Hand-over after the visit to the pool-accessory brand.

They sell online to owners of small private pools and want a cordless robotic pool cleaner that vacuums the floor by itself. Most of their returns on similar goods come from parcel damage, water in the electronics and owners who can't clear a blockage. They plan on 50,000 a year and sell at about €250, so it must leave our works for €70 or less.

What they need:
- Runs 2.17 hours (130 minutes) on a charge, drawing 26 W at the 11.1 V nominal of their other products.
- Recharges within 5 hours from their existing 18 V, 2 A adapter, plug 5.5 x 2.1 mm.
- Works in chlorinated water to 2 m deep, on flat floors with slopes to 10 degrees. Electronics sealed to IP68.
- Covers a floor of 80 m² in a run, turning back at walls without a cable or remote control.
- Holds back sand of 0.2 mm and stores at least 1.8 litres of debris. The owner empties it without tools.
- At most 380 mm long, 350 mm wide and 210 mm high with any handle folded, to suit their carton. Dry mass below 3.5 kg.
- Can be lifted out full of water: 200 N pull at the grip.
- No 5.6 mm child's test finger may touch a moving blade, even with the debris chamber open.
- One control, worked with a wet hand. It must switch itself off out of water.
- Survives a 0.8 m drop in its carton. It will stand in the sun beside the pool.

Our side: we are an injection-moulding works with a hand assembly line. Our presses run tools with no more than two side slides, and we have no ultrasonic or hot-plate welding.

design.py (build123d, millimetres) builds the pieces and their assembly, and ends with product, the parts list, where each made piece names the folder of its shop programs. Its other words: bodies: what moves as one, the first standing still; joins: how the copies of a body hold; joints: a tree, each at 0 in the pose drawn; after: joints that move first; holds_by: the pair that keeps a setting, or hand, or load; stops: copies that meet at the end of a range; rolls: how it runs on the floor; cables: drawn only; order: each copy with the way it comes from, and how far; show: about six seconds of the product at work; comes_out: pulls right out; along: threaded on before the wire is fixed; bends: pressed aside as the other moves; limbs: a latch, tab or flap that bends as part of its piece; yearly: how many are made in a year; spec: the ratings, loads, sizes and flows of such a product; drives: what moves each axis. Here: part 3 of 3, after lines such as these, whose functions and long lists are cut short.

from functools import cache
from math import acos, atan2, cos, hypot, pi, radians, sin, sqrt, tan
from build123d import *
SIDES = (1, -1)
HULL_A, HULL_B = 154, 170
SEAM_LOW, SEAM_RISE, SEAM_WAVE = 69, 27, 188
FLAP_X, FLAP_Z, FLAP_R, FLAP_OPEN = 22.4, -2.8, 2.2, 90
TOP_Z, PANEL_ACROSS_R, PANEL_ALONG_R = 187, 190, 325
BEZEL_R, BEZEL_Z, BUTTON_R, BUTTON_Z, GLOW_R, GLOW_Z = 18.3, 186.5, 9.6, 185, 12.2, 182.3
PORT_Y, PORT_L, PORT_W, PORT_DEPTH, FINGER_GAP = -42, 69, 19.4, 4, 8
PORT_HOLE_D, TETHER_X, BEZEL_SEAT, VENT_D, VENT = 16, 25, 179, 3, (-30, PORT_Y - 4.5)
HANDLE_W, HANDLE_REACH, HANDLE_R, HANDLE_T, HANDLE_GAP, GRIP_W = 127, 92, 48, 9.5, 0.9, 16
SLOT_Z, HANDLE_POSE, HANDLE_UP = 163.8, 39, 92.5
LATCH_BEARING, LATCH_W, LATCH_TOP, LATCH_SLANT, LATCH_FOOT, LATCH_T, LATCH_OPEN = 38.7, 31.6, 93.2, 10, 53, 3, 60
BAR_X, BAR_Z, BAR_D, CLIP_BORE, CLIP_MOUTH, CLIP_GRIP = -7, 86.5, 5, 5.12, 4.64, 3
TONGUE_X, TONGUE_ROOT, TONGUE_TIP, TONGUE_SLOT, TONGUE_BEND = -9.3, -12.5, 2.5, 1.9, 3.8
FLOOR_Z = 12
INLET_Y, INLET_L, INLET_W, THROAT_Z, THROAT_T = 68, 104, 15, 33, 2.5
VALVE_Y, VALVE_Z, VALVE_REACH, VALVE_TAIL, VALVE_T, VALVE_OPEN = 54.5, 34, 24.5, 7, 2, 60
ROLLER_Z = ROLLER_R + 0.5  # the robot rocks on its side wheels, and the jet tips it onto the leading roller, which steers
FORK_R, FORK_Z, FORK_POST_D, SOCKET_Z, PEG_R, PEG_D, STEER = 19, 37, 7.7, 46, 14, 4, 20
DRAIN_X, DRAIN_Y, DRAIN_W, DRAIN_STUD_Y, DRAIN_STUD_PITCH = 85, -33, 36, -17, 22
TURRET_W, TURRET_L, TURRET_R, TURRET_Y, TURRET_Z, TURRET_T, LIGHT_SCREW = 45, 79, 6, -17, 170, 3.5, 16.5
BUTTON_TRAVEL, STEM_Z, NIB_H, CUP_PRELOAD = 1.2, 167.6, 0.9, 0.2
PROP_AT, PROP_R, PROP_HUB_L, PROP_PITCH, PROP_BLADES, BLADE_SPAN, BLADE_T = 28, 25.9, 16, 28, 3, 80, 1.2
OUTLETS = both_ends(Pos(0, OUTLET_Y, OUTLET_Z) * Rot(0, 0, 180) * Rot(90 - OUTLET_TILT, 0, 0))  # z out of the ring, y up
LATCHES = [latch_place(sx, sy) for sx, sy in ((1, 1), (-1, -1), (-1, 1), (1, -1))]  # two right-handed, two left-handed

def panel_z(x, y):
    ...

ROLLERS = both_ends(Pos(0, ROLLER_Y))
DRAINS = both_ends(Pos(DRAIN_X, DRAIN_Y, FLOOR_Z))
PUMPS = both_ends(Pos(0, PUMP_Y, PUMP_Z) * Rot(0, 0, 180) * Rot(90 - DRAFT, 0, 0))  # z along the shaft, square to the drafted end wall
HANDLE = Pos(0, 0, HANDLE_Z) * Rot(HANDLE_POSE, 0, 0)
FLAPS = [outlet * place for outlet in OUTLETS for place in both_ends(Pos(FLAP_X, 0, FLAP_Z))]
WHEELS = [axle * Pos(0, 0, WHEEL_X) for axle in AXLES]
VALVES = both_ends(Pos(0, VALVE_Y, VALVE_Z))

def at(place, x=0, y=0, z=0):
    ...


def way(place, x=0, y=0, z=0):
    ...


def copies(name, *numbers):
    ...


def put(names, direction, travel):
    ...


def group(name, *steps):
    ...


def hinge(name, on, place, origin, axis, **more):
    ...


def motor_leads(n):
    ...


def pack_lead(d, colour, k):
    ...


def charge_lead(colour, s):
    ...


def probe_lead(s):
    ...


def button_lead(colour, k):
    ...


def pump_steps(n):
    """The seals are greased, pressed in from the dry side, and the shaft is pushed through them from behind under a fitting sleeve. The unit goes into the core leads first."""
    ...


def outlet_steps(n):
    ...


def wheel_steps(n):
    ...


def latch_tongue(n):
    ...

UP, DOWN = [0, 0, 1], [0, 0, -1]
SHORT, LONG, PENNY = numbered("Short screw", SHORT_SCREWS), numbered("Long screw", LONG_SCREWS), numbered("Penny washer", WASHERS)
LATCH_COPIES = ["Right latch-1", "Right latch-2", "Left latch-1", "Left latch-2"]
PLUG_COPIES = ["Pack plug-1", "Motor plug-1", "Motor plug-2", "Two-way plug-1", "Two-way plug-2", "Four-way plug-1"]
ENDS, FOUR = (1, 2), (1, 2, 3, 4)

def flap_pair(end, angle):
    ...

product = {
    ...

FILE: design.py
    "joins": [
        ["Port cover-1", "Top panel-1", "snap"], ["Filter frame-1", "Filter mesh-1", "overmould"], ["Filter seal-1", "Filter frame-1", "overmould"], ["Filter frame-1", "Tub-1", "rests"],
        ["Tact switch-1", "Button board-1", "solder"],
        ["Desiccant-1", "Core lid-1", "glue"], ["Battery pad-1", "Ballast-1", "glue"], ["Battery pad-2", "Battery pack-1", "glue"],  # self-adhesive
        *[[plug, "Main board-1", "solder"] for plug in PLUG_COPIES], *[[name, "Dome-1", "snap"] for name in LATCH_COPIES],
        *[[f"{a}-{n}", f"{b}-{n}", "press"] for n in ENDS for a, b in (("Wheel axle", "Wheel"), ("Roller pin", "Roller fork"), ("Outlet grille", "Outlet ring"))],  # axles and pins are knurled
        *[[f"Lip seal-{k}", f"Seal carrier-{n}", "press"] for n in ENDS for k in (2 * n - 1, 2 * n)],
        *[join for n in ENDS for join in ([f"Wheel trim-{n}", f"Wheel-{n}", "stake"], [f"Drain flap-{n}", "Tub-1", "snap"], [f"Drain mesh-{n}", "Tub-1", "glue"])],
    ],
    "joints": [
        # The top is lifted off freely once it has left the tub's lip
        {"name": "open", "type": "slide", "on": "tub", "moves": "top", "at": [0, 0, SEAM_LOW], "axis": UP, "range": [0, 80], "comes_out": True, "holds_by": "hand",
         "after": {f"latch {n}": LATCH_OPEN for n in FOUR}},
        hinge("handle", "top", HANDLE, (0, 0, 0), (1, 0, 0), range=[-HANDLE_POSE, HANDLE_UP - HANDLE_POSE], holds_by="posed"),
        {"name": "button", "type": "slide", "on": "top", "moves": "button", "at": [0, 0, BUTTON_Z], "axis": DOWN, "range": [0, BUTTON_TRAVEL], "holds_by": ["Button membrane-1", "Button-1"]},
        *[hinge(f"propeller {n}", "top", PUMPS[n - 1], (0, 0, PROP_AT), (0, 0, 1)) for n in ENDS],
        *[hinge(f"outlet flap {n + 1}", "top", place, (0, 0, 0), (0, 1, 0), range=[0, FLAP_OPEN], holds_by="load") for n, place in enumerate(FLAPS)],
        # A pull of 15 to 20 N on a latch's foot makes the bead bend the tongue aside; the tongue isn't worked by itself
        *[hinge(f"latch {n}", "top", LATCHES[n - 1], (BAR_X, 0, BAR_Z), (0, -1, 0), range=[0, LATCH_OPEN], holds_by="hand", after={f"tongue {n}": TONGUE_BEND}) for n in FOUR],
        *[hinge(f"wheel {n}", "tub", Pos(WHEELS[n - 1].position), (0, 0, 0), (1, 0, 0)) for n in ENDS],
        *[hinge(f"steering {n}", "tub", ROLLERS[n - 1], (0, 0, FORK_Z), (0, 0, 1), range=[-STEER, STEER], holds_by=[f"Friction O-ring-{n}", PENNY["fork"][n - 1]]) for n in ENDS],
        *[hinge(f"roller {n}", f"steering {n}", Pos(ROLLERS[n - 1].position), (0, 0, ROLLER_Z), (1, 0, 0)) for n in ENDS],
        *[hinge(f"inlet flap {n}", "tub", VALVES[n - 1], (0, 0, 0), (1, 0, 0), range=[0, VALVE_OPEN], holds_by="load") for n in ENDS],
    ],
    "stops": [
        {"joint": "open", "at": 0, "between": ["Dome-1", "Tub-1"]},
        {"joint": "handle", "at": -HANDLE_POSE, "between": ["Handle-1", "Dome-1"]}, {"joint": "handle", "at": HANDLE_UP - HANDLE_POSE, "between": ["Handle-1", "Dome-1"]},
        {"joint": "button", "at": 0, "between": ["Button-1", "Light ring-1"]}, {"joint": "button", "at": BUTTON_TRAVEL, "between": ["Button-1", "Button membrane-1"]},
        *[{"joint": f"outlet flap {n}", "at": angle, "between": [f"Outlet flap-{n}", f"{name}-{(n + 1) // 2}"]} for n in FOUR for angle, name in ((0, "Outlet grille"), (FLAP_OPEN, "Outlet ring"))],
        *[{"joint": f"latch {n + 1}", "at": angle, "between": [name, shell]} for n, name in enumerate(LATCH_COPIES) for angle, shell in ((0, "Tub-1"), (LATCH_OPEN, "Dome-1"))],
        *[{"joint": f"steering {n}", "at": s * STEER, "between": [f"Roller fork-{n}", "Tub-1"]} for n in ENDS for s in SIDES],
        *[{"joint": f"inlet flap {n}", "at": angle, "between": [f"Inlet flap-{n}", "Tub-1"]} for n in ENDS for angle in (0, VALVE_OPEN)],
    ],
    "limbs": [
        {"name": "port cover", "of": "Port cover-1", "box": [[-PORT_L, PORT_Y - PORT_W, TURRET_Z], [TETHER_X - 7, PORT_Y + PORT_W, TOP_Z]],
         "at": [TETHER_X - 7, PORT_Y, panel_z(TETHER_X, PORT_Y)], "axis": [0, 1, 0], "range": [0, 70]},
        *[{"name": f"drain flap {n}", "of": f"Drain flap-{n}", "box": [[-20, DRAIN_STUD_Y + 5, -2], [20, 20, 1]],
           "at": at(DRAINS[n - 1], 0, DRAIN_STUD_Y + 5, -0.6), "axis": way(DRAINS[n - 1], x=-1), "range": [0, 20]} for n in ENDS],
        *map(latch_tongue, FOUR),
    ],
    "bends": [["Button membrane-1", "Button-1"]],
    # At 2.3 A a propeller turns some 3000 rpm and moves 120 litres a minute, whose jet pushes with 1.8 N.
    "drives": [{"joint": f"propeller {n}", "by": [f"Motor case-{n}", f"Motor rotor-{n}"], "rated": 0.05, "peak": 0.14, "speed": 18600, "brake": False} for n in ENDS],
    "rolls": {"along": [0, 1, 0], "wheels": [[f"{name.lower()} {n}", f"{name}-{n}"] for name in ("Wheel", "Roller") for n in ENDS]},
    # Rails: the pack's 11.1 V (10 A at its protection board, fused at 7.5 A); the motors' 11.1 V, 6 A at most, behind the stop switch Q4; 3.3 V from the regulator (30 mA).
    # Pack: plus, thermistor and minus to J1. Charging: an 18 V 2 A adapter, socket to J2, through a diode that keeps the wet socket dead, to the charger U4.
    # U4 gives 1.8 A up to 12.55 V, ends after 4.4 h, and charges only while the pack's thermistor reads 0 to 40 C.
    # Motors, one at a time, 2.3 A running: Q1 by J3 and Q2 by J4, 18 AWG. Each has a flywheel diode, a shunt by which the controller holds it to 6 A as it starts
    # and stops it if it stays over 3.5 A for a second, and a resettable fuse (4 A; in the core's 40 C it holds 3.4 A and trips at 6.7) that a stall's 7.5 A opens without the controller.
    # Button and its lamps: J5. Each press turns over the latch U5, which opens or closes Q4: it cuts both motors, whatever the controller or Q1 and Q2 do.
    # Water probes: J6. The wall is felt by the accelerometer on the main board.
    "cables": [
        *motor_leads(1), *motor_leads(2), pack_lead(1.8, "red", -1), pack_lead(1, "white", 0), pack_lead(1.8, "black", 1), charge_lead("red", -1), charge_lead("black", 1),
        probe_lead(1), probe_lead(-1), *[button_lead(colour, k - 1.5) for k, colour in enumerate(("red", "blue", "white", "black"))],
    ],
    "order": [
        {"put": ["Tub-1"]},
        put(copies("Drain flap", *ENDS), DOWN, 20), put("Brush-1", DOWN, 15), put(SHORT["brush"], DOWN, 25),
        put(copies("Drain mesh", *ENDS), UP, 90),
        *wheel_steps(1), *wheel_steps(2), put(SHORT["fork"], UP, 70), put(copies("Inlet flap", *ENDS), UP, 75), put(PENNY["inlet"], UP, 70), put(SHORT["inlet"], UP, 80),
        group("filter", {"put": ["Filter mesh-1"]}, put("Filter frame-1", UP, 45), put("Filter seal-1", UP, 45)), put("@filter", UP, 80),
        group("core lid", {"put": ["Core lid-1"]},
              put(copies("Probe O-ring", *ENDS), DOWN, 45), put(copies("Water probe", *ENDS), DOWN, 55), put(copies("Ring terminal", *ENDS), UP, 15), put(copies("Probe nut", *ENDS), UP, 15),
              put("Desiccant-1", UP, 15), put("Ballast-1", UP, 65), put("Battery pad-1", UP, 55), put("Battery pack-1", UP, 55), put("Battery pad-2", UP, 15), put("Battery strap-1", UP, 15), put(SHORT["strap"], UP, 20),
              group("main board", {"put": ["Main board-1"]}, put(PLUG_COPIES, UP, 10)), put("@main board", UP, 15), put(SHORT["board"], UP, 30), put("Core gasket-1", UP, 40)),
        group("core", {"put": ["Core housing-1"]},
              group("socket", {"put": ["Charging socket-1"]}, put("Socket O-ring-1", UP, 15)), put("@socket", DOWN, 105), put("Socket nut-1", UP, 15),
              group("button board", {"put": ["Button board-1"]}, put("Tact switch-1", UP, 10)), put("@button board", DOWN, 90), put(copies("Small screw", *ENDS), DOWN, 90),
              put("Button membrane-1", UP, 20), put("Button-1", UP, 15), put("Light ring-1", UP, 20), put(SHORT["light ring"], UP, 25), put("Button bezel-1", UP, 15),
              *pump_steps(1), *pump_steps(2), put("@core lid", DOWN, 40), put(LONG["flange"], DOWN, 55)),
        group("top", {"put": ["Dome-1"]},
              *outlet_steps(1), *outlet_steps(2), put("Handle-1", UP, 30), {"put": ["Top panel-1"], "path": [[0, 0, 16], [0, -170, 0]]}, put(LONG["panel"], DOWN, 105),
              put("@core", DOWN, 125), put(LONG["core"], DOWN, 60), put("Port cover-1", UP, 20)),
        put("@top", UP, 80), *[put(name, way(place, x=1), 25) for name, place in zip(LATCH_COPIES, LATCHES)],
    ],
    "show": [
        {"move": {"handle": -HANDLE_POSE, "button": BUTTON_TRAVEL}, "seconds": 0.7},
        {"move": {"button": 0, "propeller 2": 360, "inlet flap 1": VALVE_OPEN, "inlet flap 2": VALVE_OPEN, **flap_pair(2, FLAP_OPEN)}, "light": True, "seconds": 0.5},
        {"move": {"roll": 330, "propeller 2": 3600}, "seconds": 1.8, "steady": True},
        {"move": {"propeller 1": 360, **flap_pair(2, 0), **flap_pair(1, FLAP_OPEN)}, "seconds": 0.5},
        {"move": {"roll": 0, "propeller 1": 3600}, "seconds": 1.8, "steady": True},
        {"move": {"inlet flap 1": 0, "inlet flap 2": 0, "handle": HANDLE_UP - HANDLE_POSE, **flap_pair(1, 0)}, "seconds": 0.7},
        {"move": {f"tongue {n}": TONGUE_BEND for n in FOUR}, "seconds": 0.1},
        {"move": {f"latch {n}": LATCH_OPEN for n in FOUR}, "seconds": 0.4},
        {"move": {"open": 80, **{f"tongue {n}": 0 for n in FOUR}}, "seconds": 0.8},
    ],
    "spec": {
        # IP68 holds for the core alone; the shell round it floods
        "grams": 3000, "size": [2 * HULL_A, 2 * HULL_B, None], "volts": 11.1, "watts": 26, "ip": 68, "run_hours": 2.17,
        "loads": [{"on": "Handle-1", "newtons": 200, "way": way(HANDLE, y=1), "at": at(HANDLE, y=HANDLE_REACH - 8)}],
        "flows": [{"of": "water", "bar": 0.05, "in": [0, s * INLET_Y, FLOOR_Z + 2], "out": at(OUTLETS[n - 1], 13.5, 5, -5), "open": {f"inlet flap {n}": VALVE_OPEN, **flap_pair(n, FLAP_OPEN)}} for n, s in zip(ENDS, SIDES)],
    },
}
